We train drivers and machine operators at customers' sites, and we build our own training rigs.
We need an electric motion platform that moves a seated trainee in all six freedoms, 30 a year.

1. It carries 200 kg (seat, trainee and controls) with the centre of mass up to 100 mm off centre. Our seat frame bolts to eight M6 holes on a 494 mm circle.
2. Heave is at least 180 mm, at 250 mm/s. From mid height it gives 80 mm of surge and sway each way, and 15° of roll, pitch and yaw each way, one at a time.
3. The mounting face comes down to 850 mm above the floor or lower, to suit our steps.
4. Nothing leaves a 1250 mm square while it moves.
5. It weighs no more than 140 kg. Four people carry it in.
6. If the power fails, or any one drive or its joints let go, the trainee stays up.
7. Our stop button has two contacts. Either one must take the thrust off and hold the platform, without relying on software.
8. It runs from 230 V single-phase, 10 A outlets, at 2 kW sustained, indoors at 5 to 40 °C.
9. The seat needs two USB sockets, one HDMI socket and a 120 V outlet at the middle of the mounting face. The 120 V comes from our own transformer on its own lead. No lead to the seat may hang among the moving parts.
10. The floor anchors are eight M8, each 421 mm from one centre line and 211 mm from the other.
11. A technician swaps a failed drive on site with hand tools and leaves the others in place.
12. Parts and labour cost at most €16,000 a platform. The maker is a small machining and sheet-metal shop with no presses or moulding machines. The tooling money covers one simple die.

**Design reasoning**

**What the legs have to hold**

The payload is 200 kg. I estimate another 31 kg for the top plate, joints and rods, so the legs hold about 2270 N. A centre of mass 100 mm off centre adds 1962 N × 0.1 m = 196 N·m.

The hardest demand is item 6. A body in space has six freedoms. If six legs hold it and one lets go, it falls. So I need more than six legs.

**Eight legs that have to cross**

The balls sit 353 and 148 mm from the base's centre lines. The top joints lie on a radius of 297 mm.

| Layout | Result |
|---|---|
| Six legs | Five are left after a failure: the trainee drops |
| Eight legs, each to its nearest top joint | Almost upright; yaw arm 297 × 383 × sin 2.4° / 720 = 7 mm |
| Eight legs crossed in pairs, each in line with its ball | Yaw arm 297 × 383 × sin 42° / 760 = 100 mm, but the two axes of a pair meet 59% of the way up |
| Eight crossed legs, each actuator set beside its ball | Same 100 mm arm; one of each pair passes outside, the other inside |

I take the last. The offset is 213 mm. The furthest that a motor can stand out is 353 + 213 + 46 = 612 mm from the centre, and the square allows 625 mm.

At mid height each leg carries 2270 / (8 × 0.94) = 302 N. The off-centre moment adds up to 176 N on the leg that the load leans toward, so the worst leg carries about 480 N.

If a leg lets go under a central load, the leg opposite goes slack too, and two others carry 604 N each. With the load off centre they carry at most 2 × 480 = 960 N.

**Stroke and step height**

The joint stands 185 to 388 mm from the actuator's nose, and the ball 442.5 mm behind it. Ball to joint is therefore √(213² + 627.5²) = 663 mm to √(213² + 830.5²) = 857 mm. With 257 mm of lean, the mounting face moves from 761 to 968 mm.

**Thrust, speed and brake**

A frameless motor sits directly on a 12 × 5 ball screw, with no gearbox to buy.

| For each leg | Needed | Given |
|---|---|---|
| Continuous thrust | 480 / 0.79 = 608 N, with guide friction | 2π × 0.75 / 0.005 × 0.9 = 848 N |
| Peak thrust | short starts and stops | 2375 N at 2.1 N·m |
| Speed | 246 mm/s for 250 mm/s of heave | 3480 × 5 / 60 = 290 mm/s |
| Holding without power | 960 N with a leg gone | 2π × 1.5 / 0.005 = 1885 N |
| Ball screw | 2375 N | 6.6 kN rating |

A 10 mm lead would double the speed but halve the thrust to 424 N, which is too little. The brake is shut by a permanent magnet and opened by current. Two 7000 angular-contact bearings take the screw's thrust.

**What the offset costs in the guides**

The load runs from ball to joint, not along the rod. At full stroke it pushes sideways with 213 / 830.5 = 0.26 of the thrust. The guides are then only 62 mm apart, and together they carry 3.5 times the thrust. At an assumed friction of 0.06 that loses 21%.

A ball spline would save most of that loss. I leave it out as the dearer part, though not yet priced, so the rod runs in a bush and a ring of bronze-filled PTFE that the shop turns itself. A flat on the rod stops the body swinging. A longer barrel would spread the guides but raise the step, and the thrust left is enough up to a friction of 0.12; the real figure is to be measured.

**Ball below, fork above**

A 50 mm hardened ball turns in two bronze races. The stud's 11 mm neck sees 806 N across it at 36 mm: 29 N·m over 131 mm³ is 222 MPa, plus 25 MPa from the thrust. Hardened 420 steel yields at about 1350 MPa, but the neck meets the collar's cone in a sharp corner: it needs a radius there and a fatigue sum before release.

At the top, the rod's eye swings on a 12 mm pin in a trunnion, which turns in two 6003 bearings.

Two 5 mm side plates join nose, motor housing and foot. Blind 8 mm dowels carry the shear at the motor housing and foot. At the nose they sit in slots along the rod, so that the nose seats on the barrel, and eight M5 screws clamp it there.

**Base, power and stop**

A 38 mm housing on a 6 mm flange holds the supplies, controller and stop contactors; each leg has its drive board in its end cap. Each ball pod stands on a 17 mm thick pad with a rubber foot under it. Four flat 500 W supplies share one 48 V bus, and two shunt regulators absorb braking power.

Four people lift the platform by four handles on the housing's wall, one between the pods at each corner. Slots in the flange would not do: it is only 3 mm off the floor, so one edge would have to be levered up before hands fitted, and if it slipped it would crush fingers. Each handle is 110 mm clear inside and 44 mm above the deck. Two M6 screws hold it, so it can come off once the platform stands. With the legs parked level at their lowest, pods and feet stay 50 mm or more from the grip. At twice its 31 kg share, 608 N, the 16 × 12 mm bar sees 608 × 119 / 4 = 18 N·m over 384 mm³: 47 MPa.

Each contact of the stop button drops its own contactor and its own safe line to all eight drives. Either line alone disables the motor bridges and shuts the brakes.

**Leads**

Each leg has a power and a data cable, from its end cap through the foot to bushings in the deck. The seat's leads rise through a 65 mm round cable chain at the centre. Its foot telescopes by about 130 mm. The heave is 207 mm, so the chain bows in the lowest 80 mm.

**Pieces**

| Piece | Material | Process | What that asks of the shape |
|---|---|---|---|
| Floor flange, top plate, side plates | 6061-T6 | laser, then router or mill | flat, with holes square to the faces |
| Centre cover | 5052-H32 | laser | one thickness |
| Base housing | 6061-T6 | routed from plate | R8.5 pocket corners |
| Carrying handle | 6061-T6 | routed from plate | one outline, R3 corners |
| Pod, nose, barrel, brake plate | 6061-T6 | turned, some milled | round seats |
| Motor housing, end cap | 6063-T6 | cut from one ribbed extrusion | ribs along the axis |
| Foot, bracket | 6061-T6 | milled | faces open to the cutter |
| Trunnion, eye, nut carrier | 7075-T6 | turned, milled | threads on the axis |
| Rod | 304 tube | turned, ground | flat open at the top end |
| Ball stud | 420 | turned, hardened, ground | ball and shank on one axis |
| Races | phosphor bronze | turned | seat cut with the outside |
| Nose bush, guide ring | bronze-filled PTFE | turned, milled | relieved corners, slit |
| Hub bowl, chain's slider and foot | PA12 | sintered | no mould |

The extrusion takes the one die. Motors, screws, brakes, bearings, supplies, sockets and chain are bought.

**Building and swapping a leg**

Each actuator is built on the bench: screw and rod, motor, brake and board, then barrel and nose, side plates and top joint. The electrics go on the flange, the housing closes over them, the handles are screwed on, and the pods are bolted down with their balls inside. Legs are set on their studs and propped, the top plate is screwed to them, and the cable chain is linked up last.

To swap a leg, press the stop button and pull the mains plugs; the other brakes hold the plate. Unplug the leg's two leads, cut their ties and draw them out of the foot. Prop the leg and take out its seven screws in the top plate. With all hands clear of the legs, plug in again, release the stop and raise the plate on the other legs until its dowels clear; the failed leg's own brake is shut. Stop and pull the plugs once more, then hold the M8 nut in the foot's window and turn the ball stud out of it. The seat frame must leave those screw heads free, or come off first.

**Check against the brief**

1. Payload: met when level, over the whole heave, with 608 N needed against 848 N. Tilt carries a high centre of mass further out, at up to 176 N a leg per 100 mm, and only 848 × 0.79 − 480 = 190 N is left. The buyer must give its height, and tilted poses must be worked out, then tested. The eight M6 holes are on 494 mm.
2. Heave: met, 207 mm at 294 mm/s or more. The leg lengths reach 80 mm of surge and sway and 20° of each rotation. Joint swing and the clearance between crossed legs at the extremes are to be tested.
3. Lowest face: met, 761 mm.
4. Square: met, 1224 mm at most.
5. Mass: about 124 kg, to be weighed. Each of four people lifts about 31 kg with one hand, by a grip 97 mm above the floor; that lift is to be tested. It is over the 25 kg that EN 1005-2 normally allows at best, for two hands, so it stays open: the four handles take only one hand each, so I must ask the buyer to allow a trolley.
6. Trainee stays up: met for a power failure. With a leg gone it holds at mid height, level; other poses are to be worked out with the load's height, then tested.
7. Stop: two independent channels, to be tested.
8. Supply: 4 × 500 W make 2 kW, two on each 10 A inlet; at 40 °C that isn't shown. All legs at rated thrust and full speed draw about 2.5 kW, which the supplies can give for 5 s. The controller keeps the bus under 60 A, so peak thrust is only for low speed or a few legs. Bush play and the cooling of the fanless supplies at 40 °C are to be tested, the cooling after a heat sum with the supplies' derating.
9. Seat sockets: met, with two USB, one HDMI and a 120 V outlet under the plate's 100 mm centre hole. The outlet's breaker stays open above 140 V, so it works only from the transformer. The leads stay inside the chain, but its clearance from the legs where it bows is to be tested.
10. Anchors: met, eight 9 mm holes at 421 and 211 mm.
11. Swap: possible with hand tools; the time is to be tested.
12. Cost: not costed; bought parts need quotes and the shop's hours a count before release. Plain guides, direct drive, one leg design made eight times and one shared extrusion serve it.

design.py (build123d, millimetres) builds the pieces and their assembly, and ends with product, the parts list, where each made piece names the folder of its shop programs. Its other words: bodies: what moves as one, the first standing still; joins: how the copies of a body hold; joints: a tree, each at 0 in the pose drawn; stops: copies that meet at the end of a range; loops: pins that close a linkage; couples: gears, screws, belts and cables; followers: pushed along until they touch; cables: drawn only; order: each copy with the way it comes from, and how far; show: about six seconds of the product at work; carries: the load of its use; yearly: how many are made in a year; spec: the ratings, loads, sizes and flows of such a product; drives: what moves each axis; tools: tool points with their payload; unit: two parts of one bought reducer or screw. Part 1 of 4:

FILE: design.py
"""Eight-leg electric motion platform with six freedoms: four crossed pairs of offset ball-screw actuators."""
import math
from collections import namedtuple
from functools import cache

from build123d import *


# ---------------------------------------------------------------- fits
RUN = 0.06  # running play, off the shaft
SLIP = 0.04  # pilots and bonded seats
PRESS = {8: 0.04, 44: 0.08}  # interference by diameter: twice what lathe and reamer scatter
LEAD_IN = 0.5
CLEAR = {3: 3.4, 4: 4.5, 5: 5.5, 6: 6.6, 8: 9, 10: 10.5}
PITCH = {3: 0.5, 4: 0.7, 5: 0.8, 6: 1, 8: 1.25, 10: 1.5}
SUNK_HEAD = 2.24  # ISO 10642 head, in thread diameters
SHORT_THREAD, SMALL_THREAD, SIDE_THREAD, FLOOR_THREAD = 7, 8, 10.5, 16  # depths of tapped holes
LOCATOR_D, LOCATOR_L, LOCATOR_OUT, LOCATOR_ROOM = 8, 12, 3.3, 3.5  # blind ISO 2338 dowels: how far they stand out, and the hole that takes them
LOCATOR_SEAT = LOCATOR_L - LOCATOR_OUT
LOCATOR_SLOT = (9, LOCATOR_D + SLIP)  # takes a dowel that locates only across it

# ---------------------------------------------------------------- base; an octagon is (axis sides, diagonal sides) from the centre
LIFT = 3  # the absorbers stand this far out of the flange; a site's M8 anchors go through rubber washers
FLANGE, FLANGE_T, FLANGE_R, FLANGE_NOTCH, FLANGE_EDGE = (470, 462), 6, 80, (443, 26), 1.5
HANDLE_AT, HANDLE_SCREW, HANDLE_FOOT, HANDLE_T, HANDLE_R, HANDLE_EDGE = 420, 73, 8, 16, 3, 2  # on the housing's wall, at its diagonals
ANCHOR, ANCHOR_SEAT, ANCHOR_SEAT_DEPTH = (421, 211), 24, 2
HOUSING, HOUSING_H, HOUSING_R, HOUSING_NOTCH, HOUSING_EDGE = (437, 429), 38, 70, (396, 53), 5
WALL, DECK_T, POCKET_R = 14, 6, 8.5
RIB_W, RIB_FROM, RIB_ANGLES = 10, 320, (45, 90, 135, 225, 270, 315)
PAD_D, PAD_T = 120, 17  # thick deck under each pod
FLOOR_SCREW_SIDE, FLOOR_SCREW_DIAGONAL = 120, 100  # along the walls
FLOOR = LIFT + FLANGE_T
DECK = FLOOR + HOUSING_H
COVER, COVER_T, COVER_BEVEL, COVER_HOLE = (243, 233), 3, 22, 100
LEDGE, CLINCH_HOLE, COVER_EARTH = 17, 5.4, (58, 0)  # M4 clinch nuts; the cover's earth stud lies under the cone
VENT, VENT_X, VENT_Y = (100, 16), 181, 203
BUSHINGS, BUSHING_D, LAMP_X = ((312, 78), (283, 136)), 25, -297
BUSHING_BORE, BUSHING_INSERT = 20, (6, -6, 2)  # the plugs pass the bore; a slit insert then grips the cable
EARTH_STUD = (281, 103)  # a spare earth point beside each pod; the legs run on 48 V and need none
ABSORBER_D, ABSORBER_STUD = 50, 14
ABSORBER_H = DECK - PAD_T
PANEL_W, PANEL_H, PANEL_DEPTH, PANEL_X, PANEL_T, PANEL_EDGE = 198, 48, 20, -438, 3, 2
PANEL_POCKET, PANEL_SCREWS, PANEL_BACK_EDGE = (186, 30), (-70, 0, 70), 4
PORT_Z, INLET_PITCH, END_PORT_Y, ETHERNET_D, CABLE_PORT_D, END_PORT_DEPTH = 21, 39.5, 77, 21, 24, 18
PORT_LEADS, PORT_FLOOR = {(0, 0): 5, (0, 6): 4, (0, -6): 4, (6, 0): 4, (-6, 0): 4}, -12  # HDMI, two USB, auxiliary and stop leads in the cable port
INLET_CUT = (27.5, 20, 2)  # IEC 60320 C14 snap-in cut-out

# ---------------------------------------------------------------- electrics on the flange; all but filters and breaker lie in the cover's opening
SUPPLY, SUPPLY_Y, SUPPLY_HOLES = (232, 81, 31), (97, 180), 218
REGULATOR, REGULATOR_AT, REGULATOR_HOLES = (90, 40, 22), (172, 113), 78
FUSES, FUSES_X, FUSES_HOLES = (120, 40, 26), 203, 110
FILTER, FILTER_X, FILTER_HOLES = (85, 35, 29), -340, 75
RELAY, RELAY_AT, RELAY_HOLES = (70, 34, 30), (-158, 132), 60
LOGIC, LOGIC_X, LOGIC_HOLES = (100, 51, 28), 122, 90
BREAKER, BREAKER_X, BREAKER_HOLES = (60, 24, 26), -350, 50
CONTROLLER, CONTROLLER_X, CONTROLLER_HOLES, STANDOFF_H = (100, 110), -172, (90, 100), 8
BUS_PLUGS, RELAY_PLUG = (-33, -18, -3, 12), 30  # along both sides of the controller
ETHERNET_Y, LAMP_PLUG, STOP_PLUG, LOGIC_PLUG, FEED_PLUG = 22, 2, -24, -36, -22  # along its rear and front edges
JACK_PEG_D, JACK_PEG_SPAN, JACK_PEG_BACK = 3.25, 11.4, 11  # the controller's RJ45 jack
EARTH_POINTS = {(-404, 20): 90, (-85, -46): 0, (-85, 46): 0}  # for the leads to inlets, hub and cover, and the way each lug points
PLAIN_WASHER, SPRING_WASHER = {4: (4.3, 9, 0.8), 6: (6.4, 12, 1.6)}, {4: (4.6, 7.6, 0.9), 6: (6.8, 11.8, 1.6)}  # ISO 7089, DIN 127 B
LUG, LUG_T, LUG_BARREL, LUG_SLEEVE = {4: (8.5, 7.8), 6: (12, 11)}, 0.8, 4, (4.9, 10.5)  # crimp ring terminals: ring, and its centre to the sleeve
BOARD_T = 1.6

# ---------------------------------------------------------------- pods and balls; z is the pod's axis, from the ball's centre
BALL_AT, BALL_RISE, BALL_D, BALL_FLAT_D = (353, 148), 46, 50, 16
NECK_D, NECK_TO, COLLAR_D, COLLAR_FROM, STUD_THREAD, STUD_END = 11, 36, 24, 44, 8, 76
SHANK_D, SHANK_L, SHANK_DEPTH, STUD_HOLE, RELIEF_R = 16, 11, 11.5, 8.5, 1  # a plain shank in the foot takes the bending
POD_LEAN, POD_TOP, POD_TOP_D, POD_RIM, POD_RIM_D, POD_WEDGE_D, POD_MOUTH = 20, 8.5, 100, -49, 139, 134, 58
POD_BOLT_X, POD_BOLT_Y, POD_BOLT_SEAT, POD_BOLT_BORE = (-21.5, 56.5), 36.5, 22, 10
RACE_D, RACE_TOP, RACE_LIP, RACE_FLANGE = 62, 7, POD_TOP, 3
RACE_SHIM = (BALL_D, RACE_D - 0.1, 1)  # DIN 988; a thinner one takes up wear
RACE_THREAD, RACE_THREAD_FROM, RACE_BOTTOM, RACE_HOLE, RACE_PIN_PCD = 64, -14, -27, 20, 46
FINE = 1.5  # pitch of the race's and the rod's threads
POD_MIDDLE, POD_DOWEL_Y = sum(POD_BOLT_X) / 2, 48
PAD_AT = (BALL_AT[0] + POD_MIDDLE, BALL_AT[1])

# ---------------------------------------------------------------- leg; z is the rod's axis from the nose's face, +x is toward the ball
OFFSET, BALL_Z = 213, -442.5
SHORTEST, STROKE = 185, 203  # nose to top joint
BARREL_D, NOSE_D, NOSE_SQUARE_TO, NOSE_END = 68, 82, -55, -69
CONE_FROM, CONE_TO, MOTOR_D, BAND_FROM, BAND_TO, TAPER_FROM, CAP_END, CAP_END_D, CAP_EDGE = -279, -309, 92, -341, -348, -373, -395, 72, 5
RIBS, RIB_DEPTH = 60, 2.2
PLATE_T, PLATE_BEVEL, PLATE_EDGE = 5, 4, 0.8
PLATE_TOP, PLATE_BOTTOM, PLATE_BACK, PLATE_WAIST, PLATE_FRONT = -4, -306, -25, -10, 29
PLATE_KNEE, PLATE_HEEL, PLATE_TOE = -179, 40, 164
PLATE_WAIST_Z = (-59, -79, -269, -281)
PLATE_WINDOW = ((47, -249), (87, -279), (87, -299), (47, -283))
SCREW_X, NOSE_SCREW_Z, MOTOR_SCREW_Z = 15, (-19, -49), -296.5
FOOT_SCREW_X, FOOT_SCREW_Z = (128, 153), (-298, -323)
FOOT_BACK, FOOT_BROW, FOOT_FRONT, FOOT_TOP, FOOT_KNEE, FOOT_SOLE, SOLE_W = 113, 188, 226, -285, -335, -395, 26
FOOT_WINDOW, FOOT_WINDOW_R, WINDOW_R = ((186, -352), (222.5, -352), (222.5, -378), (203, -378)), 3.2, 4.2
CHANNEL_W, CHANNEL_DEPTH, CABLE_HOLE, CABLE_HOLE_ALONG = 20, 24, 19, 37
KEEPER, KEEPER_X, KEEPER_SCREW_Y = (16, 42, 4), (172, 138), 15.5
FOOT_SLOPE = math.atan2(FOOT_KNEE - FOOT_SOLE, FOOT_FRONT - SOLE_W - FOOT_BACK)
CABLE_MOUTH = Vector(FOOT_BACK + CABLE_HOLE_ALONG * math.cos(FOOT_SLOPE), 0, FOOT_KNEE - CABLE_HOLE_ALONG * math.sin(FOOT_SLOPE))
CABLE_WAY = Vector(math.sin(FOOT_SLOPE), 0, math.cos(FOOT_SLOPE))
TIE_PCD, TIE_ANGLES, TIE_SEAT, TIE_BORE = 77, (60, 180, 300), -385, 6
CAP_VENTS, CAP_VENT_PITCH, CAP_VENT_W, CAP_VENT_X, CAP_VENT_DEPTH = 7, 5, 2.6, 29, 12
RJ45, RJ45_AT, POWER_WELL_D, POWER_SOCKET_X = (14, 16.5, 16), (2, 21), 18, -17

# inside the actuator
BORE, TUBE_SPIGOT, SPIGOT_L, SPIGOT_RELIEF, THROAT = 54, 60, 12, 0.3, 44
LIP_T, LIP_BORE, WIPER_D, WIPER_T, WIPER_ROOM, WIPER_GRIP = 3, 36, 39, 1, (40, 1.5), 0.15
BUSH_D, BUSH_L, BUSH_DOWEL_L, NOSE_THROAT = 44, 16, 18, 45
BUSH_CLOSURE = 0.12  # the bore is cut so much larger: it closes as the bush is pressed in, and as it warms
BUSH_TOP = -LIP_T - WIPER_ROOM[1]
BUSH_END = BUSH_TOP - BUSH_L
BUMPER, NOSE_BUMPER, BUMPER_T = (22, 38), (44, 52), 10  # 90 Shore A; they touch 1 mm beyond the stroke and give 5 mm before metal meets
TUBE_TOP, TUBE_BOTTOM = NOSE_END + SPIGOT_L, CONE_FROM - SPIGOT_L
THRUST, THRUST_Z, THRUST_LIP = (10, 26, 8), -302, 22  # 7000 angular contact pair
RETAINER_D, RETAINER_T, RETAINER_PCD = 43, 3, 35
BOSS_D, BOSS_END, COIL_ROOM_D, COIL_ROOM_Z = 31, -320, 68, -314
STATOR_D, STATOR_BORE, STACK, STATOR_Z, END_WINDING, ROTOR_BORE, ROTOR_L, AIR_GAP = 70, 51, 10, BOSS_END, 5, 40, 14, 0.6
HUB_CUP, HUB_WEB, HUB_END, HUB_FLANGE_D, SPACER_D = 33, -322, -334, 44, 14
SCREW_D, LEAD, SCREW_TOP, TIP_D, TIP_L, LOCK_THREAD, LOCK_END, TAIL_D, TAIL_END = 12, 5, -48, 8, 10, 8, -343.5, 6, -373
SCREW_COLLAR = (14, 4)  # the thrust bearings' shoulder
NUT_D, NUT_L, NUT_FLANGE, NUT_FLANGE_T, NUT_FLATS, NUT_PCD, NUT_THREAD, NUT_SINK = 24, 21, 42, 10, 30, 32, 12, (8, 4.5)
HUB_KEY, HUB_KEY_Z, BRAKE_KEY, BRAKE_KEY_Z = (3, 8), -328, (2, 8), -365.5
LOCK_NUT = (6.8, 9.2)  # ISO 10511: hexagon, overall
PILOT_H, BAND_RECESS, BRAKE_Z, BAND_HOLE = 2, 66, -344, 18
WIRE_SLOT, WIRE_X = (16, 8), 28  # the motor's plugs pass it
BRAKE_FLANGE, BRAKE_BODY, BRAKE_GAP, ARMATURE_T, BRAKE_HUB, BRAKE_PCD, BRAKE_ANGLES = (46, 3), (33, 16), 0.15, 3, (14, 7), 40, (60, 180, 300)
BOARD_Z, BOARD_D, BOARD_PCD, CAP_WALL, LOBE_R = CAP_END + RJ45[2], 67, 60, 3, 5
MAGNET = (6, 2.5)
POWER_BASE, POWER_THREAD, POWER_BOSS_D, POWER_BOSS_Z = (14, 6), 12, 23, BOARD_Z - 3  # IEC 61076-2-111, M12 x 1, L-coded
TIP_CLIP, TIP_END = (6, 12, 0.7), SCREW_TOP + TIP_L + 3  # DIN 6799
MOTOR_PLUG, HALL_PLUG, BRAKE_PLUG = (28.5, 0), (23.5, 17), (-7, -27.5)  # on the drive board

# ---------------------------------------------------------------- rod and top joint; z from the joint's centre
ROD_D, ROD_FLAT, SLEEVE_D, SLEEVE_TOP, SLEEVE_END = 34, 13, 35, -48, -182
TICKS, TICK_PITCH, TICK_FROM, TICK_L, TICK_DEPTH = 33, 6.35, -189, (14, 7), 0.25
SLEEVE_WINDOW, SET_RINGS, SET_ROWS = (20, -79, -118), (-130, -146, -162), range(30, 360, 60)
SLEEVE_MARK, SLEEVE_MARK_Z = (3, 3), -50.5  # a blind hole on the ball's side
ROD_BORE, ROD_SPIGOT, ROD_TOP, ROD_GROOVE, ROD_FLAT_END, ROD_SHOULDER, ROD_THREAD, ROD_END = 18, 25, -124, (24, 6), -416, -419, 30, -440
CLOCK_PIN, CLOCK_Z = (5, 32), SET_RINGS[1]  # through sleeve and rod, in two of the sleeve's holes
CARRIER_BOSS, CARRIER_NECK, CARRIER_COLLAR, CARRIER_END, CARRIER_LOCK, NUT_SEAT = 40, -456, (53, 2), -470, -431, -463
GUIDE_SEAT, GUIDE_L, GUIDE_LIP, GUIDE_GAP = 50, 10, 51.2, 2.5
SLEEVE_HEAD_BORE, EYE_PILOT, DOWEL_D, DOWEL_L, DOWEL_R = 17, (16, 3), 4, 12, 12.5
EYE_R, EYE_T, EYE_FLAT_TO, EYE_CROWN_D = 25, 26, -30, 12
EYE_BUSH = (12, 14, 12, 20, 1)  # bore, seat, length, flange, wall
CLOCKING = (120, 0)  # from the eye's pin to the leg's plane: outward, inward legs
TRUNNION_D, TRUNNION_L, TRUNNION_H, SLOT_L, SLOT_R, PIN_SEAT = 52, 78, 30, 66, 3.2, 22
SLOT_W, FLARE_DEPTH, FLARE_ANGLE = EYE_T + 2 * EYE_BUSH[4] + 0.1, 13, 30
PIN_CAP_D, PIN_CAP_T = 22, 4.5
EAR_IN, EAR_OUT, EAR_R, YOKE_Z, BRACKET_FLARE, EAR_BEVEL, EAR_EDGE = 42, 64, 28, 27, 11, 11, 3
EAR_BEARING, EAR_BEARING_AT, EAR_SHOULDER, INNER_SHOULDER, END_PLAY = (17, 35, 10), 45, 32, 22, 0.2  # 6003
JOURNAL_D, JOURNAL_PITCH, JOURNAL_COLLAR, JOURNAL_RELIEF = 14, 1, (28, 2.5), (12.4, 1.6)
EAR_SEAT, EAR_GROOVE, CIRCLIP_T = EAR_BEARING[1] - 0.02, (37, 1.6), 1.5  # N7; DIN 472 35 x 1.5
EAR_CAP_D, EAR_CAP_RECESS, EAR_CAP_TIP, EAR_CAP_FLAT = 48, 3, 69, 13

# ---------------------------------------------------------------- top plate and hub; z from the plate's top
TOP, TOP_T, TOP_NOTCH, TOP_EDGE, TOP_HOLE, TOP_HOLE_EDGE = 325, 6, 333, 0.5, 100, 5
JOINT_R, JOINT_SHIFT, JOINT_DEPTH, BRACKET_TILT = 296.5, 14, 57, 15
BRACKET_SCREWS = [(0, y) for y in (-56, 0, 56)] + [(x, y) for x in (-21.5, 21.5) for y in (-28, 28)]
BRACKET_DOWELS = [(0, -28), (0, 28)]
TOP_WINDOW, TOP_WINDOW_R = ((216, -52), (216, 31), (117, 23)), 3
PAYLOAD_R, HUB_SCREW_R = 247, 69
HUB_D, FACE_T, HUB_BOTTOM, HUB_WALL, HUB_FOOT_D, HUB_HOLE = 156, 3, -70, 3, 100, 58  # the depth is room for the sockets' plugs
DATA_PORTS, DATA_PORT_D, AUX_PORT, AUX_PORT_D, FREE_PORT, FREE_PORT_D = ((21, 19), (-3, 31), (-29, 20)), 18, (25, -6), 12, (-20, -10), 24
OUTLET_AT, OUTLET_TURN, OUTLET_CUT = (5, -27.5), -33, 23  # NEMA 5-15R snap-in
TOP_EARTH_R, TOP_EARTH_ANGLE, TOP_STUD_HEAD, BONDING_STUD = 57, 225, (7.4, 2), 12
CLINCH = 0.08  # the stud's head is larger than its hole, and swages the plate into its undercut

# ---------------------------------------------------------------- snorkel
CONE_D, CONE_TOP_D, CONE_H, CONE_RING_D, CONE_RING_H, CONE_EDGE = 178, 146, 44, 112, 3, 3
SWIVEL, CONE_LIP, CONE_ROOM, CONE_SCREW_R, CONE_THREAD = (80, 100, 10), 96, (132, 28), 76, 11  # 61816 bearing
SWIVEL_TOP, SWIVEL_SEAT = DECK + CONE_H + CONE_RING_H, SWIVEL[1] + SLIP
CHAIN_D, CHAIN_PITCH, CHAIN_SKIRT, CHAIN_BALL, CHAIN_LINKS, CHAIN_BENDS = 65, 20.4, 30, 7, 36, (5, 5)
CHAIN_HEAD, CHAIN_HEAD_PCD, CHAIN_HEAD_DROP, CHAIN_HEM = (92, 5), 80, 13, -9
FOOT_TAIL, FOOT_WALL, FOOT_BARB = -3, 4, 1
SLIDER_D, SLIDER_BORE, SLIDER_RIM, SLIDER_LEDGE = 72, 68, 77, 60
SLIDER_END, SLIDER_WALL, SLIDER_PLAY, COLLAR_TOP = -74, 2, 0.3, 2  # from the swivel's top
SLIDER_CUFF, SLIDER_BARB, SLIDER_GROOVE = 4, 0.5, (0.7, 2, 4.2)  # the floor's cuff and its barb; the groove's depth and ends, from the slider's end
GUIDED_LINKS, CHAIN_SWING = 5, 15

# the platform's pose: surge, sway, height of its top, roll, pitch, yaw
POSE = (-91, 2, 843, 2, 12, 1)
PAYLOAD_KG = 200

BOTTOM = (Align.CENTER, Align.CENTER, Align.MIN)
HANGING = (Align.CENTER, Align.CENTER, Align.MAX)
X, Y, Z = Vector(1, 0, 0), Vector(0, 1, 0), Vector(0, 0, 1)
FLIP = Rot(180, 0, 0)


# ================================================================ sketch helpers
Arc = namedtuple("Arc", "r z radius")  # reached by an arc; a positive radius turns clockwise


def sin(a):
    return math.sin(math.radians(a))


def cos(a):
    return math.cos(math.radians(a))


def tan(a):
    return math.tan(math.radians(a))


def polar(r, angles):
    return [(r * cos(a), r * sin(a)) for a in angles]


def turned_by(point, a):
    return point[0] * cos(a) - point[1] * sin(a), point[0] * sin(a) + point[1] * cos(a)


def broken(profile):
    """A half section of (r, z), (r, z, chamfer) and Arc, with its chamfers worked in."""
    out = []
    for k, p in enumerate(profile):
        if isinstance(p, Arc) or len(p) == 2:
            out.append(p if isinstance(p, Arc) else Arc(*p, 0))
            continue
        for q in (profile[k - 1], profile[(k + 1) % len(profile)]):
            share = p[2] / math.dist(p[:2], q[:2])
            out.append(Arc(p[0] + (q[0] - p[0]) * share, p[1] + (q[1] - p[1]) * share, 0))
    return out


def half_section(profile):
    points = broken(profile)
    with BuildSketch(Plane.XZ) as section:
        with BuildLine():
            for a, b in zip(points, points[1:] + points[:1]):
                RadiusArc(a[:2], b[:2], b.radius) if b.radius else Line(a[:2], b[:2])
        make_face()
    return section.sketch


def ring(bore, outside, low, high, edge=0):
    corners = [(bore / 2, high), (outside / 2, high), (outside / 2, low), (bore / 2, low)]
    return [(*c, edge) if edge and c[0] else c for c in corners]


def eight(x, y):
    """A point beside each pod, in the order of the legs."""
    return [turned_by((x, hand * y), side) for side, hand in SIDES]


SIDES = [(180 + 90 * ((k + 1) // 2), 1 - 2 * (k % 2)) for k in range(8)]  # each pod's side of the base; 1 for an outward leg


def octagon(size, grow=0):
    side, diagonal = size[0] + grow, size[1] + grow
    corner = diagonal * math.sqrt(2) - side
    return [turned_by((side, y), a) for a in (0, 90, 180, 270) for y in (-corner, corner)]


def notched_octagon(size, radius, notch, notch_r, inset=0):
    corners, (apex, half) = octagon(size, -inset), notch
    slope = half / (size[0] - apex)
    apex -= inset * math.hypot(1, 1 / slope)
    half = (size[0] - inset - apex) * slope
    with BuildSketch() as outline:
        Polygon(corners[0], (corners[0][0], -half), (apex, 0), (corners[0][0], half), *corners[1:], align=None)
        fillet([v for v in outline.vertices() if abs(v.Y) > half + 1], radius - inset)
        fillet([v for v in outline.vertices() if abs(v.Y) < half + 1], notch_r)
    return outline.sketch


def rounded(points, radius, plane=Plane.XY):
    with BuildSketch(plane) as outline:
        Polygon(*points, align=None)
        fillet(outline.vertices(), radius)
    return outline.sketch


def tapped(d, depth, pitch=None):
    """A blind tapped hole into -z: thread to depth, the tap drill three pitches further."""
    pitch = pitch or PITCH[d]
    core, floor = (d - pitch) / 2, -depth - 3 * pitch
    with BuildPart() as hole:
        revolve(half_section([(0, 1), (d / 2, 1), (d / 2, -depth), (core, -depth), (core, floor), (0, floor - core * tan(20))]), Axis.Z)
    return hole.part


def drilled(d, depth):
    """A blind hole into -z, with the drill's point."""
    with BuildPart() as hole:
        revolve(half_section([(0, 1), (d / 2, 1), (d / 2, -depth), (0, -depth - d / 2 * tan(31))]), Axis.Z)
    return hole.part


def sunk(d, depth):
    """A clearance hole into -z, countersunk for ISO 10642."""
    head, shank = SUNK_HEAD * d / 2, CLEAR[d] / 2
    with BuildPart() as hole:
        revolve(half_section([(0, 0), (head, 0), (shank, shank - head), (shank, -depth), (0, -depth)]), Axis.Z)
    return hole.part


def vee_slot(run, radius, depth):
    """What a pointed cutter leaves along x, sunk so deep into -z."""
    with BuildPart() as slot:
        with BuildSketch(Plane.YZ):
            Polygon((-radius, 0), (0, -depth), (radius, 0), align=None)
        extrude(amount=run / 2, both=True)
        with Locations(*[Pos(s * run / 2, 0) * FLIP for s in (-1, 1)]):
            Cone(radius, 0, depth, align=BOTTOM)
    return slot.part


def dowel_slots(*centres):
    """Slots along y, for dowels."""
    with BuildSketch() as slots:
        with Locations(*centres):
            SlotOverall(*LOCATOR_SLOT, rotation=90)
    return slots.sketch


def facing(at, normal):
    return Location(Plane(at, z_dir=normal))


def point(place, *xyz):
    return (place * Pos(*xyz)).position


def way(place, direction):
    return point(place, *direction) - place.position


# ================================================================ hole patterns
POD_BOLTS = [p for x in POD_BOLT_X for y in (-POD_BOLT_Y, POD_BOLT_Y) for p in eight(BALL_AT[0] + x, BALL_AT[1] + y)]
POD_DOWELS = [(POD_MIDDLE, s * POD_DOWEL_Y) for s in (-1, 1)]
DECK_DOWELS = [p for x, y in POD_DOWELS for p in eight(BALL_AT[0] + x, BALL_AT[1] + y)]
FLOOR_SCREWS = eight(HOUSING[0] - WALL / 2, FLOOR_SCREW_SIDE) + [turned_by(p, 45) for p in eight(HOUSING[1] - WALL / 2, FLOOR_SCREW_DIAGONAL)]
HANDLE_SCREWS = [turned_by((HANDLE_AT, s * HANDLE_SCREW), a) for a in range(45, 360, 90) for s in (-1, 1)]
HANDLE_PLACES = [Rot(0, 0, a) * Location(Plane((HANDLE_AT - HANDLE_T / 2, 0, DECK), Y, X)) for a in range(45, 360, 90)]
COVER_SCREWS = polar(COVER[0] - LEDGE / 2, range(0, 360, 90)) + polar(COVER[1] - LEDGE / 2, range(45, 360, 90))
CONE_SCREWS = polar(CONE_SCREW_R, (30, 150, 210, 330))
HUB_SCREWS = polar(HUB_SCREW_R, range(0, 360, 60))
HEAD_SCREWS = polar(CHAIN_HEAD_PCD / 2, range(45, 360, 90))
PAYLOAD_HOLES = polar(PAYLOAD_R, range(0, 360, 45))
BRACKET_ANGLES = [side + hand * 67.5 for side, hand in SIDES]
TOP_SCREWS, TOP_DOWELS = [[turned_by((JOINT_R + x, y), a) for a in BRACKET_ANGLES for x, y in holes] for holes in (BRACKET_SCREWS, BRACKET_DOWELS[:1])]
TOP_SLOTS = [Rot(0, 0, a) * Pos(JOINT_R, 0) * Pos(*BRACKET_DOWELS[1]) for a in BRACKET_ANGLES]
TOP_EARTH = turned_by((TOP_EARTH_R, 0), TOP_EARTH_ANGLE)
PANEL_SCREW_AT = [(PANEL_X + PANEL_DEPTH / 2, y) for y in PANEL_SCREWS]
NOSE_SCREWS = [(x, z) for x in (-SCREW_X, SCREW_X) for z in NOSE_SCREW_Z]
MOTOR_SCREWS = [(x, MOTOR_SCREW_Z) for x in (-SCREW_X, SCREW_X)]
FOOT_SCREWS = [(x, z) for x in FOOT_SCREW_X for z in FOOT_SCREW_Z]
SIDE_SCREWS = NOSE_SCREWS + MOTOR_SCREWS + FOOT_SCREWS
BUSH_DOWEL, NOSE_DOWEL, MOTOR_DOWEL = (0, BUSH_TOP - BUSH_L / 2), (0, NOSE_SCREW_Z[1]), (0, MOTOR_SCREW_Z)
FOOT_DOWELS = [(sum(FOOT_SCREW_X) / 2, z) for z in FOOT_SCREW_Z]
FRAME_DOWELS = [NOSE_DOWEL, MOTOR_DOWEL, *FOOT_DOWELS]
PLATE_DOWELS, PLATE_SLOTS = [MOTOR_DOWEL, FOOT_DOWELS[0]], [BUSH_DOWEL, NOSE_DOWEL, FOOT_DOWELS[1]]  # the slots let the nose seat on the barrel
TIES = polar(TIE_PCD / 2, TIE_ANGLES)
BOARD_SCREWS = polar(BOARD_PCD / 2, TIE_ANGLES)
BRAKE_SCREWS = polar(BRAKE_PCD / 2, BRAKE_ANGLES)
RETAINER_SCREWS = polar(RETAINER_PCD / 2, (0, 120, 240))
NUT_SCREWS = polar(NUT_PCD / 2, (30, 150, 210, 330))
SLEEVE_DOWELS = polar(DOWEL_R, [90 - a for a in CLOCKING])
SUPPLY_PLACES = [Pos(0, s * y, FLOOR) for s in (1, -1) for y in SUPPLY_Y]
REGULATOR_PLACES, RELAY_PLACES = [[Pos(x, s * y, FLOOR) * Rot(0, 0, s * turn) for s in (1, -1)] for (x, y), turn in ((REGULATOR_AT, -45), (RELAY_AT, 45))]
FILTER_PLACES = [Pos(FILTER_X, s * INLET_PITCH, FLOOR) for s in (1, -1)]
LOGIC_PLACE, BREAKER_PLACE, FUSES_PLACE = Pos(LOGIC_X, 0, FLOOR), Pos(BREAKER_X, 0, FLOOR), Pos(FUSES_X, 0, FLOOR) * Rot(0, 0, 90)
EAR_T = 2  # mounting ears of the bought units


def corners(size):
    return [(x * size[0] / 2, y * size[1] / 2) for x in (-1, 1) for y in (-1, 1)]


UNITS = ((SUPPLY_PLACES, SUPPLY_HOLES), (REGULATOR_PLACES, REGULATOR_HOLES), (FILTER_PLACES, FILTER_HOLES), (RELAY_PLACES, RELAY_HOLES),
         ([LOGIC_PLACE], LOGIC_HOLES), ([BREAKER_PLACE], BREAKER_HOLES), ([FUSES_PLACE], FUSES_HOLES))
UNIT_SCREWS = [tuple(point(p, s * span / 2, 0))[:2] for places, span in UNITS for p in places for s in (-1, 1)]
STANDOFFS = [(CONTROLLER_X + x, y) for x, y in corners(CONTROLLER_HOLES)]


# ================================================================ base
def make_floor_flange():
    with BuildPart() as flange:
        with BuildSketch():
            add(notched_octagon(FLANGE, FLANGE_R, FLANGE_NOTCH, 4))
        extrude(amount=FLANGE_T)
        chamfer(flange.edges().group_by(Axis.Z)[-1], FLANGE_EDGE)
        with Locations(Pos(0, 0, FLANGE_T)):
            with Locations(*eight(*ANCHOR)):
                CounterBoreHole(CLEAR[8] / 2, ANCHOR_SEAT / 2, ANCHOR_SEAT_DEPTH)
            with Locations(*eight(*PAD_AT)):
                Hole(ABSORBER_D / 2 + 3)
            for d, holes in ((4, UNIT_SCREWS), (3, STANDOFFS), (6, EARTH_POINTS)):
                with Locations(*holes):
                    Hole(d / 2)
        for d, holes in ((6, FLOOR_SCREWS), (4, PANEL_SCREW_AT)):
            with Locations(*[Pos(*p) * FLIP for p in holes]):
                add(sunk(d, FLANGE_T), mode=Mode.SUBTRACT)
    return flange.part


def housing_pocket(pads):
    """The room under the deck, between the ribs"""
    with BuildSketch() as pocket:
        add(notched_octagon(HOUSING, HOUSING_R, HOUSING_NOTCH, POCKET_R, WALL))
        with Locations(*[Rot(0, 0, a) * Pos(RIB_FROM + 100, 0) for a in RIB_ANGLES]):
            SlotOverall(200, RIB_W, mode=Mode.SUBTRACT)
        if pads:
            with Locations(*eight(*PAD_AT)):
                Circle(PAD_D / 2, mode=Mode.SUBTRACT)
        edges = pocket.faces().sort_by(SortBy.AREA)[-1].outer_wire().order_edges()
        sharp = [a @ 1 for a, b in zip(edges, edges[1:] + edges[:1]) if (a % 1).get_angle(b % 0) > 5]
        fillet([v for v in pocket.vertices() if any((Vector(v) - p).length < 0.01 for p in sharp)], POCKET_R)
    return pocket.sketch


def panel_bay():
    with BuildSketch() as bay:
        with Locations((PANEL_X, 0)):
            RectangleRounded(2 * PANEL_DEPTH + 0.4, PANEL_W + 0.4, 5.2)
    return bay.sketch


def make_base_housing():
    with BuildPart() as housing:
        extrude(notched_octagon(HOUSING, HOUSING_R, HOUSING_NOTCH, POCKET_R), HOUSING_H)
        chamfer(housing.edges().group_by(Axis.Z)[-1], HOUSING_EDGE)
        extrude(housing_pocket(False), HOUSING_H - PAD_T, mode=Mode.SUBTRACT)
        extrude(housing_pocket(True), HOUSING_H - DECK_T, mode=Mode.SUBTRACT)
        for depth, grow in ((COVER_T, 0), (0, COVER_BEVEL)):
            with BuildSketch(Plane.XY.offset(HOUSING_H - depth)):
                Polygon(*octagon(COVER, grow), align=None)
        loft(mode=Mode.SUBTRACT)
        extrude(rounded(octagon(COVER, -LEDGE), POCKET_R), HOUSING_H, mode=Mode.SUBTRACT)
        extrude(panel_bay(), HOUSING_H, mode=Mode.SUBTRACT)
        through = ((10, eight(*PAD_AT)), (BUSHING_D, [p for b in BUSHINGS for p in eight(*b)]), (8, eight(*EARTH_STUD)), (5, [(LAMP_X, 0)]), (CLINCH_HOLE, COVER_SCREWS))
        with BuildSketch():
            for d, holes in through:
                with Locations(*holes):
                    Circle(d / 2)
        extrude(amount=HOUSING_H, mode=Mode.SUBTRACT)
        with Locations(*[(*p, HOUSING_H) for p in POD_BOLTS]):
            add(tapped(5, PAD_T + 2), mode=Mode.SUBTRACT)
        with Locations(*[(*p, HOUSING_H) for p in HANDLE_SCREWS]):
            add(tapped(6, FLOOR_THREAD), mode=Mode.SUBTRACT)
        with Locations(*[(*p, HOUSING_H) for p in DECK_DOWELS]):
            Hole(LOCATOR_D / 2, LOCATOR_SEAT)
        with Locations(*[Pos(*p) * FLIP for p in FLOOR_SCREWS]):
            add(tapped(6, FLOOR_THREAD), mode=Mode.SUBTRACT)
    return housing.part


HANDLE_OUTLINE = [(-82, 0), (-55, 0), (-55, 44), (55, 44), (55, 0), (82, 0), (82, HANDLE_FOOT), (64, HANDLE_FOOT), (64, 56), (-64, 56), (-64, HANDLE_FOOT), (-82, HANDLE_FOOT)]


def make_carrying_handle():
    """Lies as it is routed: x is along the grip, y is up from the deck."""
    with BuildPart() as handle:
        extrude(rounded(HANDLE_OUTLINE, HANDLE_R), HANDLE_T)
        chamfer(handle.edges().filter_by(Plane.XY), HANDLE_EDGE)
        with Locations(*[facing((s * HANDLE_SCREW, HANDLE_FOOT, HANDLE_T / 2), Y) for s in (-1, 1)]):
            Hole(CLEAR[6] / 2, HANDLE_FOOT + 1)
    return handle.part


def make_centre_cover():
    with BuildPart() as cover:
        with BuildSketch():
            add(rounded(octagon(COVER, -0.3), 3))
            Circle(COVER_HOLE / 2, mode=Mode.SUBTRACT)
            for reach, start in ((VENT_X, 0), (VENT_Y, 90)):
                with PolarLocations(reach, 2, start):
                    RectangleRounded(VENT[1], VENT[0], 5, mode=Mode.SUBTRACT)
            for d, holes in ((4, [COVER_EARTH]), (CLEAR[5], CONE_SCREWS)):
                with Locations(*holes):
                    Circle(d / 2, mode=Mode.SUBTRACT)
        extrude(amount=COVER_T)
        with Locations(*[(*p, COVER_T) for p in COVER_SCREWS]):
            add(sunk(4, COVER_T), mode=Mode.SUBTRACT)
    return cover.part


def make_connector_panel():
    """z points out of the base from the panel's face; y is up from its underside."""
    with BuildPart() as panel:
        with Locations((0, PANEL_H / 2, 0)):
            Box(PANEL_W, PANEL_H, PANEL_DEPTH, align=HANGING)
        chamfer(panel.edges().filter_by(Axis.Y).group_by(Axis.Z)[0], PANEL_BACK_EDGE)
        chamfer(panel.edges().filter_by(Axis.X).group_by(Axis.Y)[-1].sort_by(Axis.Z)[-1], PANEL_EDGE)
        with BuildSketch(Plane.XY.offset(-PANEL_T)):
            with Locations((0, PORT_Z)):
                RectangleRounded(*PANEL_POCKET, 5.5)
        extrude(amount=-PANEL_DEPTH, mode=Mode.SUBTRACT)
        with BuildSketch():
            with Locations(*[(k * INLET_PITCH, PORT_Z) for k in (-1, 0, 1)]):
                RectangleRounded(*INLET_CUT)
            for x, d in ((-END_PORT_Y, ETHERNET_D), (END_PORT_Y, CABLE_PORT_D)):
                with Locations((x, PORT_Z)):
                    Circle(d / 2)
        extrude(amount=-PANEL_T, mode=Mode.SUBTRACT)
        with Locations(*[facing((x, 0, -PANEL_DEPTH / 2), -Y) for x in PANEL_SCREWS]):
            Hole(2, 10)  # M4 into the pocket
    return panel.part


CONE_PROFILE = [
    (SWIVEL_SEAT / 2, CONE_H + CONE_RING_H, LEAD_IN), (CONE_RING_D / 2, CONE_H + CONE_RING_H, 1), (CONE_RING_D / 2, CONE_H), (CONE_TOP_D / 2, CONE_H, CONE_EDGE / 2),
    (CONE_D / 2, 1), (CONE_D / 2, 0), (CONE_ROOM[0] / 2, 0, LEAD_IN), (CONE_ROOM[0] / 2, CONE_ROOM[1]), (CONE_LIP / 2, CONE_ROOM[1], LEAD_IN),
    (CONE_LIP / 2, CONE_H + CONE_RING_H - SWIVEL[2]), (SWIVEL_SEAT / 2, CONE_H + CONE_RING_H - SWIVEL[2])]


def make_snorkel_cone():
    with BuildPart() as cone:
        revolve(half_section(CONE_PROFILE), Axis.Z)
        with Locations(*[Pos(*p) * FLIP for p in CONE_SCREWS]):
            add(tapped(5, CONE_THREAD), mode=Mode.SUBTRACT)
    return cone.part


COLLAR_BARB, COLLAR_END = 0.4, -SWIVEL[2] - 3
COLLAR_BORE = SLIDER_D + 2 * SLIDER_PLAY
COLLAR_PROFILE = [(COLLAR_BORE / 2, COLLAR_TOP, 1), (SWIVEL[0] / 2 + 3, COLLAR_TOP, LEAD_IN), (SWIVEL[0] / 2 + 3, 0), (SWIVEL[0] / 2, 0), (SWIVEL[0] / 2, -SWIVEL[2] - 0.1),
                  (SWIVEL[0] / 2 + COLLAR_BARB, -SWIVEL[2] - 0.1), (SWIVEL[0] / 2 - LEAD_IN, COLLAR_END), (COLLAR_BORE / 2, COLLAR_END)]


def make_swivel_collar():
    """The slider runs in it; a barb snaps under the bearing's inner ring."""
    with BuildPart() as collar:
        revolve(half_section(COLLAR_PROFILE), Axis.Z)
    return collar.part


SLIDER_RISE = COLLAR_END - SLIDER_END - SLIDER_CUFF


def make_snorkel_slider():
    """The chain's telescope. It hangs in the collar by its rim, clear of the leads on the flange. The foot runs in it between floor and lip,
    and near the top of the heave lifts it, until its floor catches under the collar"""
    outer, bore, lip, top, (depth, low, high) = SLIDER_D / 2, SLIDER_BORE / 2, CHAIN_D / 2 + SLIDER_PLAY, COLLAR_TOP + SLIDER_WALL, SLIDER_GROOVE
    with BuildPart() as slider:
        revolve(half_section([
            (lip, top, 1.5), (SLIDER_RIM / 2, top, LEAD_IN), (SLIDER_RIM / 2, COLLAR_TOP), (outer, COLLAR_TOP), (outer, SLIDER_END + high), (outer - depth, SLIDER_END + high),
            (outer - depth, SLIDER_END + low), (outer, SLIDER_END + low), (outer, SLIDER_END, 0.8), (bore, SLIDER_END), (bore, COLLAR_TOP - bore + lip), (lip, COLLAR_TOP)]), Axis.Z)
    return slider.part


def make_slider_floor():
    """Snaps over the slider's end once the foot is in; the leads pass its hole"""
    bore, barb, catch = SLIDER_D / 2 + 0.2, SLIDER_D / 2 - SLIDER_BARB, SLIDER_GROOVE[1] + 0.1
    with BuildPart() as floor:
        revolve(half_section([
            (SLIDER_LEDGE / 2, 0), (bore, 0), (bore, catch), (barb, catch), (barb, catch + 0.5), (bore, SLIDER_CUFF), (SLIDER_RIM / 2, SLIDER_CUFF),
            (SLIDER_RIM / 2, -SLIDER_WALL, LEAD_IN), (SLIDER_LEDGE / 2, -SLIDER_WALL, 1)]), Axis.Z)
    return floor.part


CHAIN_CUP, CHAIN_SOCKET = CHAIN_SKIRT + 0.4, CHAIN_BALL + 0.1


def make_snorkel_foot():
    """Ends the chain. Its barb catches under the slider's lip, and is so short that it tilts there without jamming"""
    outer, inner, ball, rim, waist = CHAIN_D / 2, CHAIN_D / 2 - FOOT_WALL, CHAIN_SOCKET - 0.02, 1.5, 14
    with BuildPart() as foot:
        revolve(half_section([(on_ball(rim, 2 * CHAIN_CUP), CHAIN_PITCH - rim), (outer, CHAIN_PITCH - rim, 0.6), (outer, 0), (outer + FOOT_BARB, -FOOT_BARB),
                              (outer + FOOT_BARB, FOOT_TAIL + FOOT_BARB), (outer, FOOT_TAIL), (inner, FOOT_TAIL, 1), (inner, 0),
                              (on_ball(waist, 2 * CHAIN_CUP), CHAIN_PITCH - waist), Arc(on_ball(rim + 0.1, 2 * CHAIN_CUP), CHAIN_PITCH - rim - 0.1, -CHAIN_CUP)]), Axis.Z)
        revolve(half_section([(0, CHAIN_PITCH + ball), Arc(ball, CHAIN_PITCH, ball), Arc(3, CHAIN_PITCH - on_ball(3, 2 * ball), ball), (3, 10), (6, 10), (9.5, 4), (9.5, -3), (0, -3)]), Axis.Z)
        with PolarLocations(outer / 2, 3, 60):
            Box(outer - 4, 3, 6)
    return foot.part


# ================================================================ ball joint
POD_TOE, RACE_RELIEF = POD_RIM - 24, (RACE_THREAD + 0.6, 4)
POD_PROFILE = [
    (POD_MOUTH / 2, POD_TOP, 1.5), (POD_TOP_D / 2, POD_TOP, LEAD_IN), (POD_RIM_D / 2, POD_RIM + 1), (POD_RIM_D / 2, POD_RIM), (POD_WEDGE_D / 2, POD_RIM),
    (POD_WEDGE_D / 2 - (POD_RIM - POD_TOE) * tan(POD_LEAN), POD_TOE), (RACE_THREAD / 2 + 1, POD_TOE), (RACE_THREAD / 2 + 1, RACE_BOTTOM - 3),
    (RACE_THREAD / 2, RACE_BOTTOM - 2), (RACE_THREAD / 2, RACE_THREAD_FROM), (RACE_RELIEF[0] / 2, RACE_THREAD_FROM), (RACE_RELIEF[0] / 2, RACE_THREAD_FROM + RACE_RELIEF[1]),
    (RACE_D / 2, RACE_THREAD_FROM + RACE_RELIEF[1]), (RACE_D / 2, RACE_FLANGE), (POD_MOUTH / 2, RACE_FLANGE)]
POD_SOLE = Rot(0, POD_LEAN, 0) * Pos(0, 0, -BALL_RISE)  # the deck, as the pod sees it


def make_pod():
    with BuildPart() as pod:
        revolve(half_section(POD_PROFILE), Axis.Z)
        split(bisect_by=Plane(POD_SOLE), keep=Keep.TOP)
        with Locations(*[POD_SOLE * Pos(x, y, POD_BOLT_SEAT) for x in POD_BOLT_X for y in (-POD_BOLT_Y, POD_BOLT_Y)]):
            Cylinder(POD_BOLT_BORE / 2, BALL_RISE, align=BOTTOM, mode=Mode.SUBTRACT)
            Cylinder(CLEAR[5] / 2, BALL_RISE, align=HANGING, mode=Mode.SUBTRACT)
        with Locations(POD_SOLE * Pos(*POD_DOWELS[0]) * FLIP):
            Hole(LOCATOR_D / 2, LOCATOR_ROOM)
        extrude(POD_SOLE * dowel_slots(POD_DOWELS[1]), LOCATOR_ROOM, mode=Mode.SUBTRACT)
    return pod.part


def on_ball(z, d=BALL_D):
    return math.sqrt(d * d / 4 - z * z)


RACE_MOUTH, RACE_SPLIT = on_ball(RACE_LIP - 0.3), -RACE_SHIM[2]
UPPER_RACE_PROFILE = [(RACE_MOUTH, RACE_LIP), (BALL_D / 2, RACE_LIP), (POD_MOUTH / 2 - 0.1, RACE_TOP), (POD_MOUTH / 2 - 0.1, RACE_FLANGE), ((RACE_D - SLIP) / 2, RACE_FLANGE, LEAD_IN),
                      ((RACE_D - SLIP) / 2, 0), (BALL_D / 2, 0), Arc(RACE_MOUTH, RACE_LIP - 0.3, -BALL_D / 2)]
LOWER_RACE_PROFILE = [Arc(on_ball(RACE_SPLIT), RACE_SPLIT, -BALL_D / 2), ((RACE_D - SLIP) / 2, RACE_SPLIT, LEAD_IN), ((RACE_D - SLIP) / 2, RACE_THREAD_FROM), (RACE_THREAD / 2, RACE_THREAD_FROM - 1),
                      (RACE_THREAD / 2, RACE_BOTTOM, 1), (RACE_HOLE / 2, RACE_BOTTOM), (RACE_HOLE / 2, -on_ball(RACE_HOLE / 2))]
RACE_PINS, RACE_PIN = polar(RACE_PIN_PCD / 2, (0, 180)), (5, 5)


def make_upper_race():
    with BuildPart() as race:
        revolve(half_section(UPPER_RACE_PROFILE), Axis.Z)
    return race.part


def make_lower_race():
    """Screwed up against the shim and the upper race with a pin spanner. Its hole is packed with MoS2 grease; the ball's open top takes more, and carries it in"""
    with BuildPart() as race:
        revolve(half_section(LOWER_RACE_PROFILE), Axis.Z)
        with Locations(*[Pos(*p, RACE_BOTTOM) * FLIP for p in RACE_PINS]):
            Hole(RACE_PIN[0] / 2, RACE_PIN[1])
    return race.part


STUD_BALL, STUD_SEAT, STUD_NUT_Z, NECK_FILLET = BALL_D - RUN, FOOT_SOLE - BALL_Z, FOOT_WINDOW[2][1], 2.5
SHANK_R, SHANK_END = (SHANK_D - SLIP) / 2, STUD_SEAT + SHANK_L
STUD_THREAD_END = SHANK_END + 3
NECK_FROM = math.sqrt((STUD_BALL / 2 + NECK_FILLET) ** 2 - (NECK_D / 2 + NECK_FILLET) ** 2)
NECK_BLEND = STUD_BALL / (STUD_BALL + 2 * NECK_FILLET)

STUD_PROFILE = [
    (0, STUD_END), (STUD_THREAD / 2, STUD_END, 0.8), (STUD_THREAD / 2, SHANK_END + RELIEF_R), Arc(STUD_THREAD / 2 + RELIEF_R, SHANK_END, -RELIEF_R), (SHANK_R, SHANK_END, 1),
    (SHANK_R, STUD_SEAT + RELIEF_R), Arc(SHANK_R + RELIEF_R, STUD_SEAT, -RELIEF_R), (COLLAR_D / 2, STUD_SEAT, LEAD_IN),
    (COLLAR_D / 2, COLLAR_FROM), (NECK_D / 2, NECK_TO), (NECK_D / 2, NECK_FROM), Arc((NECK_D / 2 + NECK_FILLET) * NECK_BLEND, NECK_FROM * NECK_BLEND, -NECK_FILLET),
    Arc(STUD_BALL / 2, 0, STUD_BALL / 2), Arc(BALL_FLAT_D / 2, -on_ball(BALL_FLAT_D / 2, STUD_BALL), STUD_BALL / 2), (0, -on_ball(BALL_FLAT_D / 2, STUD_BALL))]
TOMMY_D, TOMMY_Z = 3, 43.5  # a DIN 1810 B pin spanner turns the stud into its nut, which a wedge holds: 14 N m, on the foot's bare sole


def make_ball_stud():
    with BuildPart() as stud:
        revolve(half_section(STUD_PROFILE), Axis.Z)
        with Locations(facing((0, 0, TOMMY_Z), X)):
            Hole(TOMMY_D / 2)
    return stud.part


# ================================================================ leg frame
FOOT_OUTLINE = [(FOOT_BACK, FOOT_TOP), (FOOT_BACK, FOOT_KNEE), (FOOT_FRONT - SOLE_W, FOOT_SOLE), (FOOT_FRONT, FOOT_SOLE), (FOOT_FRONT, FOOT_KNEE), (FOOT_BROW, FOOT_TOP)]
KEEPER_HOLES = [(x, y) for x in KEEPER_X for y in (-KEEPER_SCREW_Y, KEEPER_SCREW_Y)]


def both_cheeks(holes, out=0):
    return [facing((x, s * (BARREL_D / 2 + out), z), s * Y) for s in (-1, 1) for x, z in holes]


def make_foot():
    with BuildPart() as foot:
        with BuildSketch(Plane.XZ):
            Polygon(*FOOT_OUTLINE, align=None)
            add(rounded(FOOT_WINDOW, FOOT_WINDOW_R), mode=Mode.SUBTRACT)
        extrude(amount=BARREL_D / 2, both=True)
        with BuildSketch(Plane.YZ):
            Polygon((-SOLE_W / 2, FOOT_SOLE), (SOLE_W / 2, FOOT_SOLE), (BARREL_D / 2, FOOT_KNEE), (BARREL_D / 2, FOOT_TOP), (-BARREL_D / 2, FOOT_TOP), (-BARREL_D / 2, FOOT_KNEE), align=None)
            with Locations((0, FOOT_TOP)):
                SlotOverall(2 * CHANNEL_DEPTH, CHANNEL_W, rotation=90, mode=Mode.SUBTRACT)
        extrude(amount=FOOT_FRONT + 1, mode=Mode.INTERSECT)
        with Locations(facing(CABLE_MOUTH - CABLE_WAY, CABLE_WAY)):
            Cylinder(CABLE_HOLE / 2, 100, align=BOTTOM, mode=Mode.SUBTRACT)
            Cone(CABLE_HOLE / 2 + 2, CABLE_HOLE / 2, 2, align=BOTTOM, mode=Mode.SUBTRACT)  # easy on the cables
        with Locations(Pos(OFFSET, 0, FOOT_SOLE) * FLIP):
            CounterSinkHole(SHANK_D / 2, SHANK_D / 2 + RELIEF_R, SHANK_DEPTH, 90)
            Hole(STUD_HOLE / 2, STUD_NUT_Z - FOOT_SOLE + 1)
        with Locations(*both_cheeks(FOOT_SCREWS)):
            add(tapped(5, SIDE_THREAD), mode=Mode.SUBTRACT)
        with Locations(*both_cheeks(FOOT_DOWELS)):
            Hole(LOCATOR_D / 2, LOCATOR_SEAT)
        with Locations(*[(x, y, FOOT_TOP) for x, y in KEEPER_HOLES]):
            add(tapped(3, SHORT_THREAD), mode=Mode.SUBTRACT)
    return foot.part


def make_cable_keeper():
    with BuildPart() as keeper:
        with BuildSketch():
            RectangleRounded(*KEEPER[:2], 2)
        extrude(amount=KEEPER[2])
        with Locations(*[(0, s * KEEPER_SCREW_Y, KEEPER[2]) for s in (-1, 1)]):
            add(sunk(3, KEEPER[2]), mode=Mode.SUBTRACT)
    return keeper.part


PLATE_OUTLINE = [  # x, z, corner radius
    (PLATE_FRONT, PLATE_TOP, 2), (PLATE_BACK, PLATE_TOP, 4), (PLATE_BACK, PLATE_WAIST_Z[0], 8), (PLATE_WAIST, PLATE_WAIST_Z[1], 8), (PLATE_WAIST, PLATE_WAIST_Z[2], 8),
    (PLATE_BACK, PLATE_WAIST_Z[3], 10), (PLATE_BACK, PLATE_BOTTOM, 4), (PLATE_HEEL, PLATE_BOTTOM, 12), (FOOT_BACK, FOOT_KNEE, 12), (PLATE_TOE, FOOT_KNEE, 4),
    (PLATE_TOE, FOOT_TOP, 2), (PLATE_FRONT, PLATE_KNEE, 12)]


def plate_bevel_edge():
    """The room in front of the side plate's long inner edge, which is bevelled."""
    run = (PLATE_TOE - PLATE_FRONT, FOOT_TOP - PLATE_KNEE)
    far = (PLATE_FRONT + 1.2 * run[0], PLATE_KNEE + 1.2 * run[1])
    with BuildSketch() as room:
        Polygon((PLATE_FRONT, 20), (PLATE_FRONT, PLATE_KNEE), far, (far[0], 20), align=None)
        fillet(room.vertices().sort_by_distance((PLATE_FRONT, PLATE_KNEE, 0))[0], PLATE_OUTLINE[-1][2])
    return room.sketch


@cache
def make_right_side_plate():
    with BuildPart() as plate:
        with BuildSketch() as outline:
            Polygon(*[p[:2] for p in PLATE_OUTLINE], align=None)
            for x, z, radius in PLATE_OUTLINE:
                fillet(outline.vertices().sort_by_distance((x, z, 0))[0], radius)
            add(rounded(PLATE_WINDOW, WINDOW_R), mode=Mode.SUBTRACT)
        extrude(amount=PLATE_T)
        chamfer(plate.edges().group_by(Axis.Z)[-1], PLATE_EDGE)
        extrude(Pos(0, 0, PLATE_T - PLATE_BEVEL) * plate_bevel_edge(), PLATE_BEVEL + 1, taper=-45, mode=Mode.SUBTRACT)
        with Locations(*SIDE_SCREWS):
            Hole(CLEAR[5] / 2)
        with Locations(*[Pos(*p) * FLIP for p in PLATE_DOWELS]):
            Hole(LOCATOR_D / 2, LOCATOR_ROOM)  # the dowels carry the shear; the faces round them are left bare
        extrude(dowel_slots(*PLATE_SLOTS), LOCATOR_ROOM, mode=Mode.SUBTRACT)
    return plate.part


def make_left_side_plate():
    with BuildPart() as plate:
        add(mirror(make_right_side_plate(), Plane.XZ, mode=Mode.PRIVATE))
    return plate.part


# ================================================================ actuator, fixed part
NOSE_PROFILE = [
    (LIP_BORE / 2, 0, LEAD_IN), (NOSE_D / 2, 0, 1.5), (NOSE_D / 2, NOSE_SQUARE_TO), (BARREL_D / 2 - 0.2, NOSE_END), (TUBE_SPIGOT / 2, NOSE_END, LEAD_IN), (TUBE_SPIGOT / 2, TUBE_TOP),
    (NOSE_THROAT / 2, TUBE_TOP, LEAD_IN), (NOSE_THROAT / 2, BUSH_END - 1), (BUSH_D / 2, BUSH_END), (BUSH_D / 2, BUSH_TOP), (WIPER_ROOM[0] / 2, BUSH_TOP), (WIPER_ROOM[0] / 2, -LIP_T), (LIP_BORE / 2, -LIP_T)]
BUSH_DOWEL_SEAT = BUSH_DOWEL_L - LOCATOR_OUT


def make_nose():
    with BuildPart() as nose:
        revolve(half_section(NOSE_PROFILE), Axis.Z)
        Box(BARREL_D, BARREL_D, -4 * NOSE_END, mode=Mode.INTERSECT)
        with Locations(*both_cheeks(NOSE_SCREWS)):
            add(tapped(5, SIDE_THREAD), mode=Mode.SUBTRACT)
        for dowel, depth in ((NOSE_DOWEL, LOCATOR_SEAT), (BUSH_DOWEL, BUSH_DOWEL_SEAT)):
            with Locations(*both_cheeks([dowel])):
                Hole(LOCATOR_D / 2, depth)
    return nose.part


def rod_way(relief, grip=0):
    """The rod's section, as bush and wiper have it; each corner of the flat is relieved for the cutter."""
    corner = Vector(grip - ROD_FLAT, math.sqrt((ROD_D / 2 - grip) ** 2 - (ROD_FLAT - grip) ** 2))
    inward = (X - corner.normalized()).normalized()
    with BuildSketch() as section:
        Circle(ROD_D / 2 - grip)
        split(bisect_by=Plane.YZ.offset(grip - ROD_FLAT))
        if relief:
            centre = corner + inward * (relief - 0.1)
            with Locations((centre.X, centre.Y), (centre.X, -centre.Y)):
                Circle(relief)
    return section.sketch


BUSH_PILOT, BUSH_RELIEF = 25, 1.6
BUSH_PROFILE = ring(BUSH_PILOT, BUSH_D + PRESS[BUSH_D], BUSH_END, BUSH_TOP, LEAD_IN)
BUSH_BORE = rod_way(BUSH_RELIEF, -BUSH_CLOSURE / 2)


def make_nose_bush():
    """Bronze-filled PTFE. It guides the rod and keys it by its flat; two of the nose's dowels key the bush"""
    with BuildPart() as bush:
        revolve(half_section(BUSH_PROFILE), Axis.Z)
        extrude(BUSH_BORE, BUSH_END - 1, mode=Mode.SUBTRACT)
        with Locations(*both_cheeks([BUSH_DOWEL])):
            Hole(LOCATOR_D / 2, BUSH_DOWEL_SEAT)
    return bush.part


def make_wiper():
    """A thin lip that floats in its recess"""
    with BuildPart() as wiper:
        with BuildSketch():
            Circle(WIPER_D / 2)
            add(rod_way(0, WIPER_GRIP), mode=Mode.SUBTRACT)
        extrude(amount=WIPER_T)
    return wiper.part


def make_bumper():
    """On the bearing retainer, for the ball nut's flange"""
    with BuildPart() as bumper:
        revolve(half_section(ring(*BUMPER, 0, BUMPER_T)), Axis.Z)
    return bumper.part


def make_nose_bumper():
    """Under the nose, for the nut carrier's collar"""
    with BuildPart() as bumper:
        revolve(half_section(ring(*NOSE_BUMPER, 0, BUMPER_T)), Axis.Z)
    return bumper.part


BARREL_TOP, BARREL_BOTTOM = TUBE_TOP - SPIGOT_RELIEF, TUBE_BOTTOM + SPIGOT_RELIEF  # only the shoulders seat
BARREL_PROFILE = [
    (BORE / 2, BARREL_TOP, LEAD_IN), ((TUBE_SPIGOT - SLIP) / 2, BARREL_TOP, LEAD_IN), ((TUBE_SPIGOT - SLIP) / 2, NOSE_END), (BARREL_D / 2 - 0.1, NOSE_END), (BARREL_D / 2 - 0.1, CONE_FROM),
    ((TUBE_SPIGOT - SLIP) / 2, CONE_FROM), ((TUBE_SPIGOT - SLIP) / 2, BARREL_BOTTOM, LEAD_IN), (BORE / 2, BARREL_BOTTOM, LEAD_IN)]


def make_barrel():
    with BuildPart() as barrel:
        revolve(half_section(BARREL_PROFILE), Axis.Z)
    return barrel.part


def ribbed_outline():
    """The extruded section that motor housing and end cap are cut from."""
    pitch, crest, root = 360 / RIBS, MOTOR_D / 2, MOTOR_D / 2 - RIB_DEPTH
    return [turned_by((r, 0), (k + share) * pitch) for k in range(RIBS) for r, share in ((root, -0.36), (crest, -0.2), (crest, 0.2), (root, 0.36))]


THRUST_END, THRUST_FLOOR = THRUST_Z - 2 * THRUST[2], THRUST_Z - 0.3  # the outer rings stand proud, so that the retainer clamps them
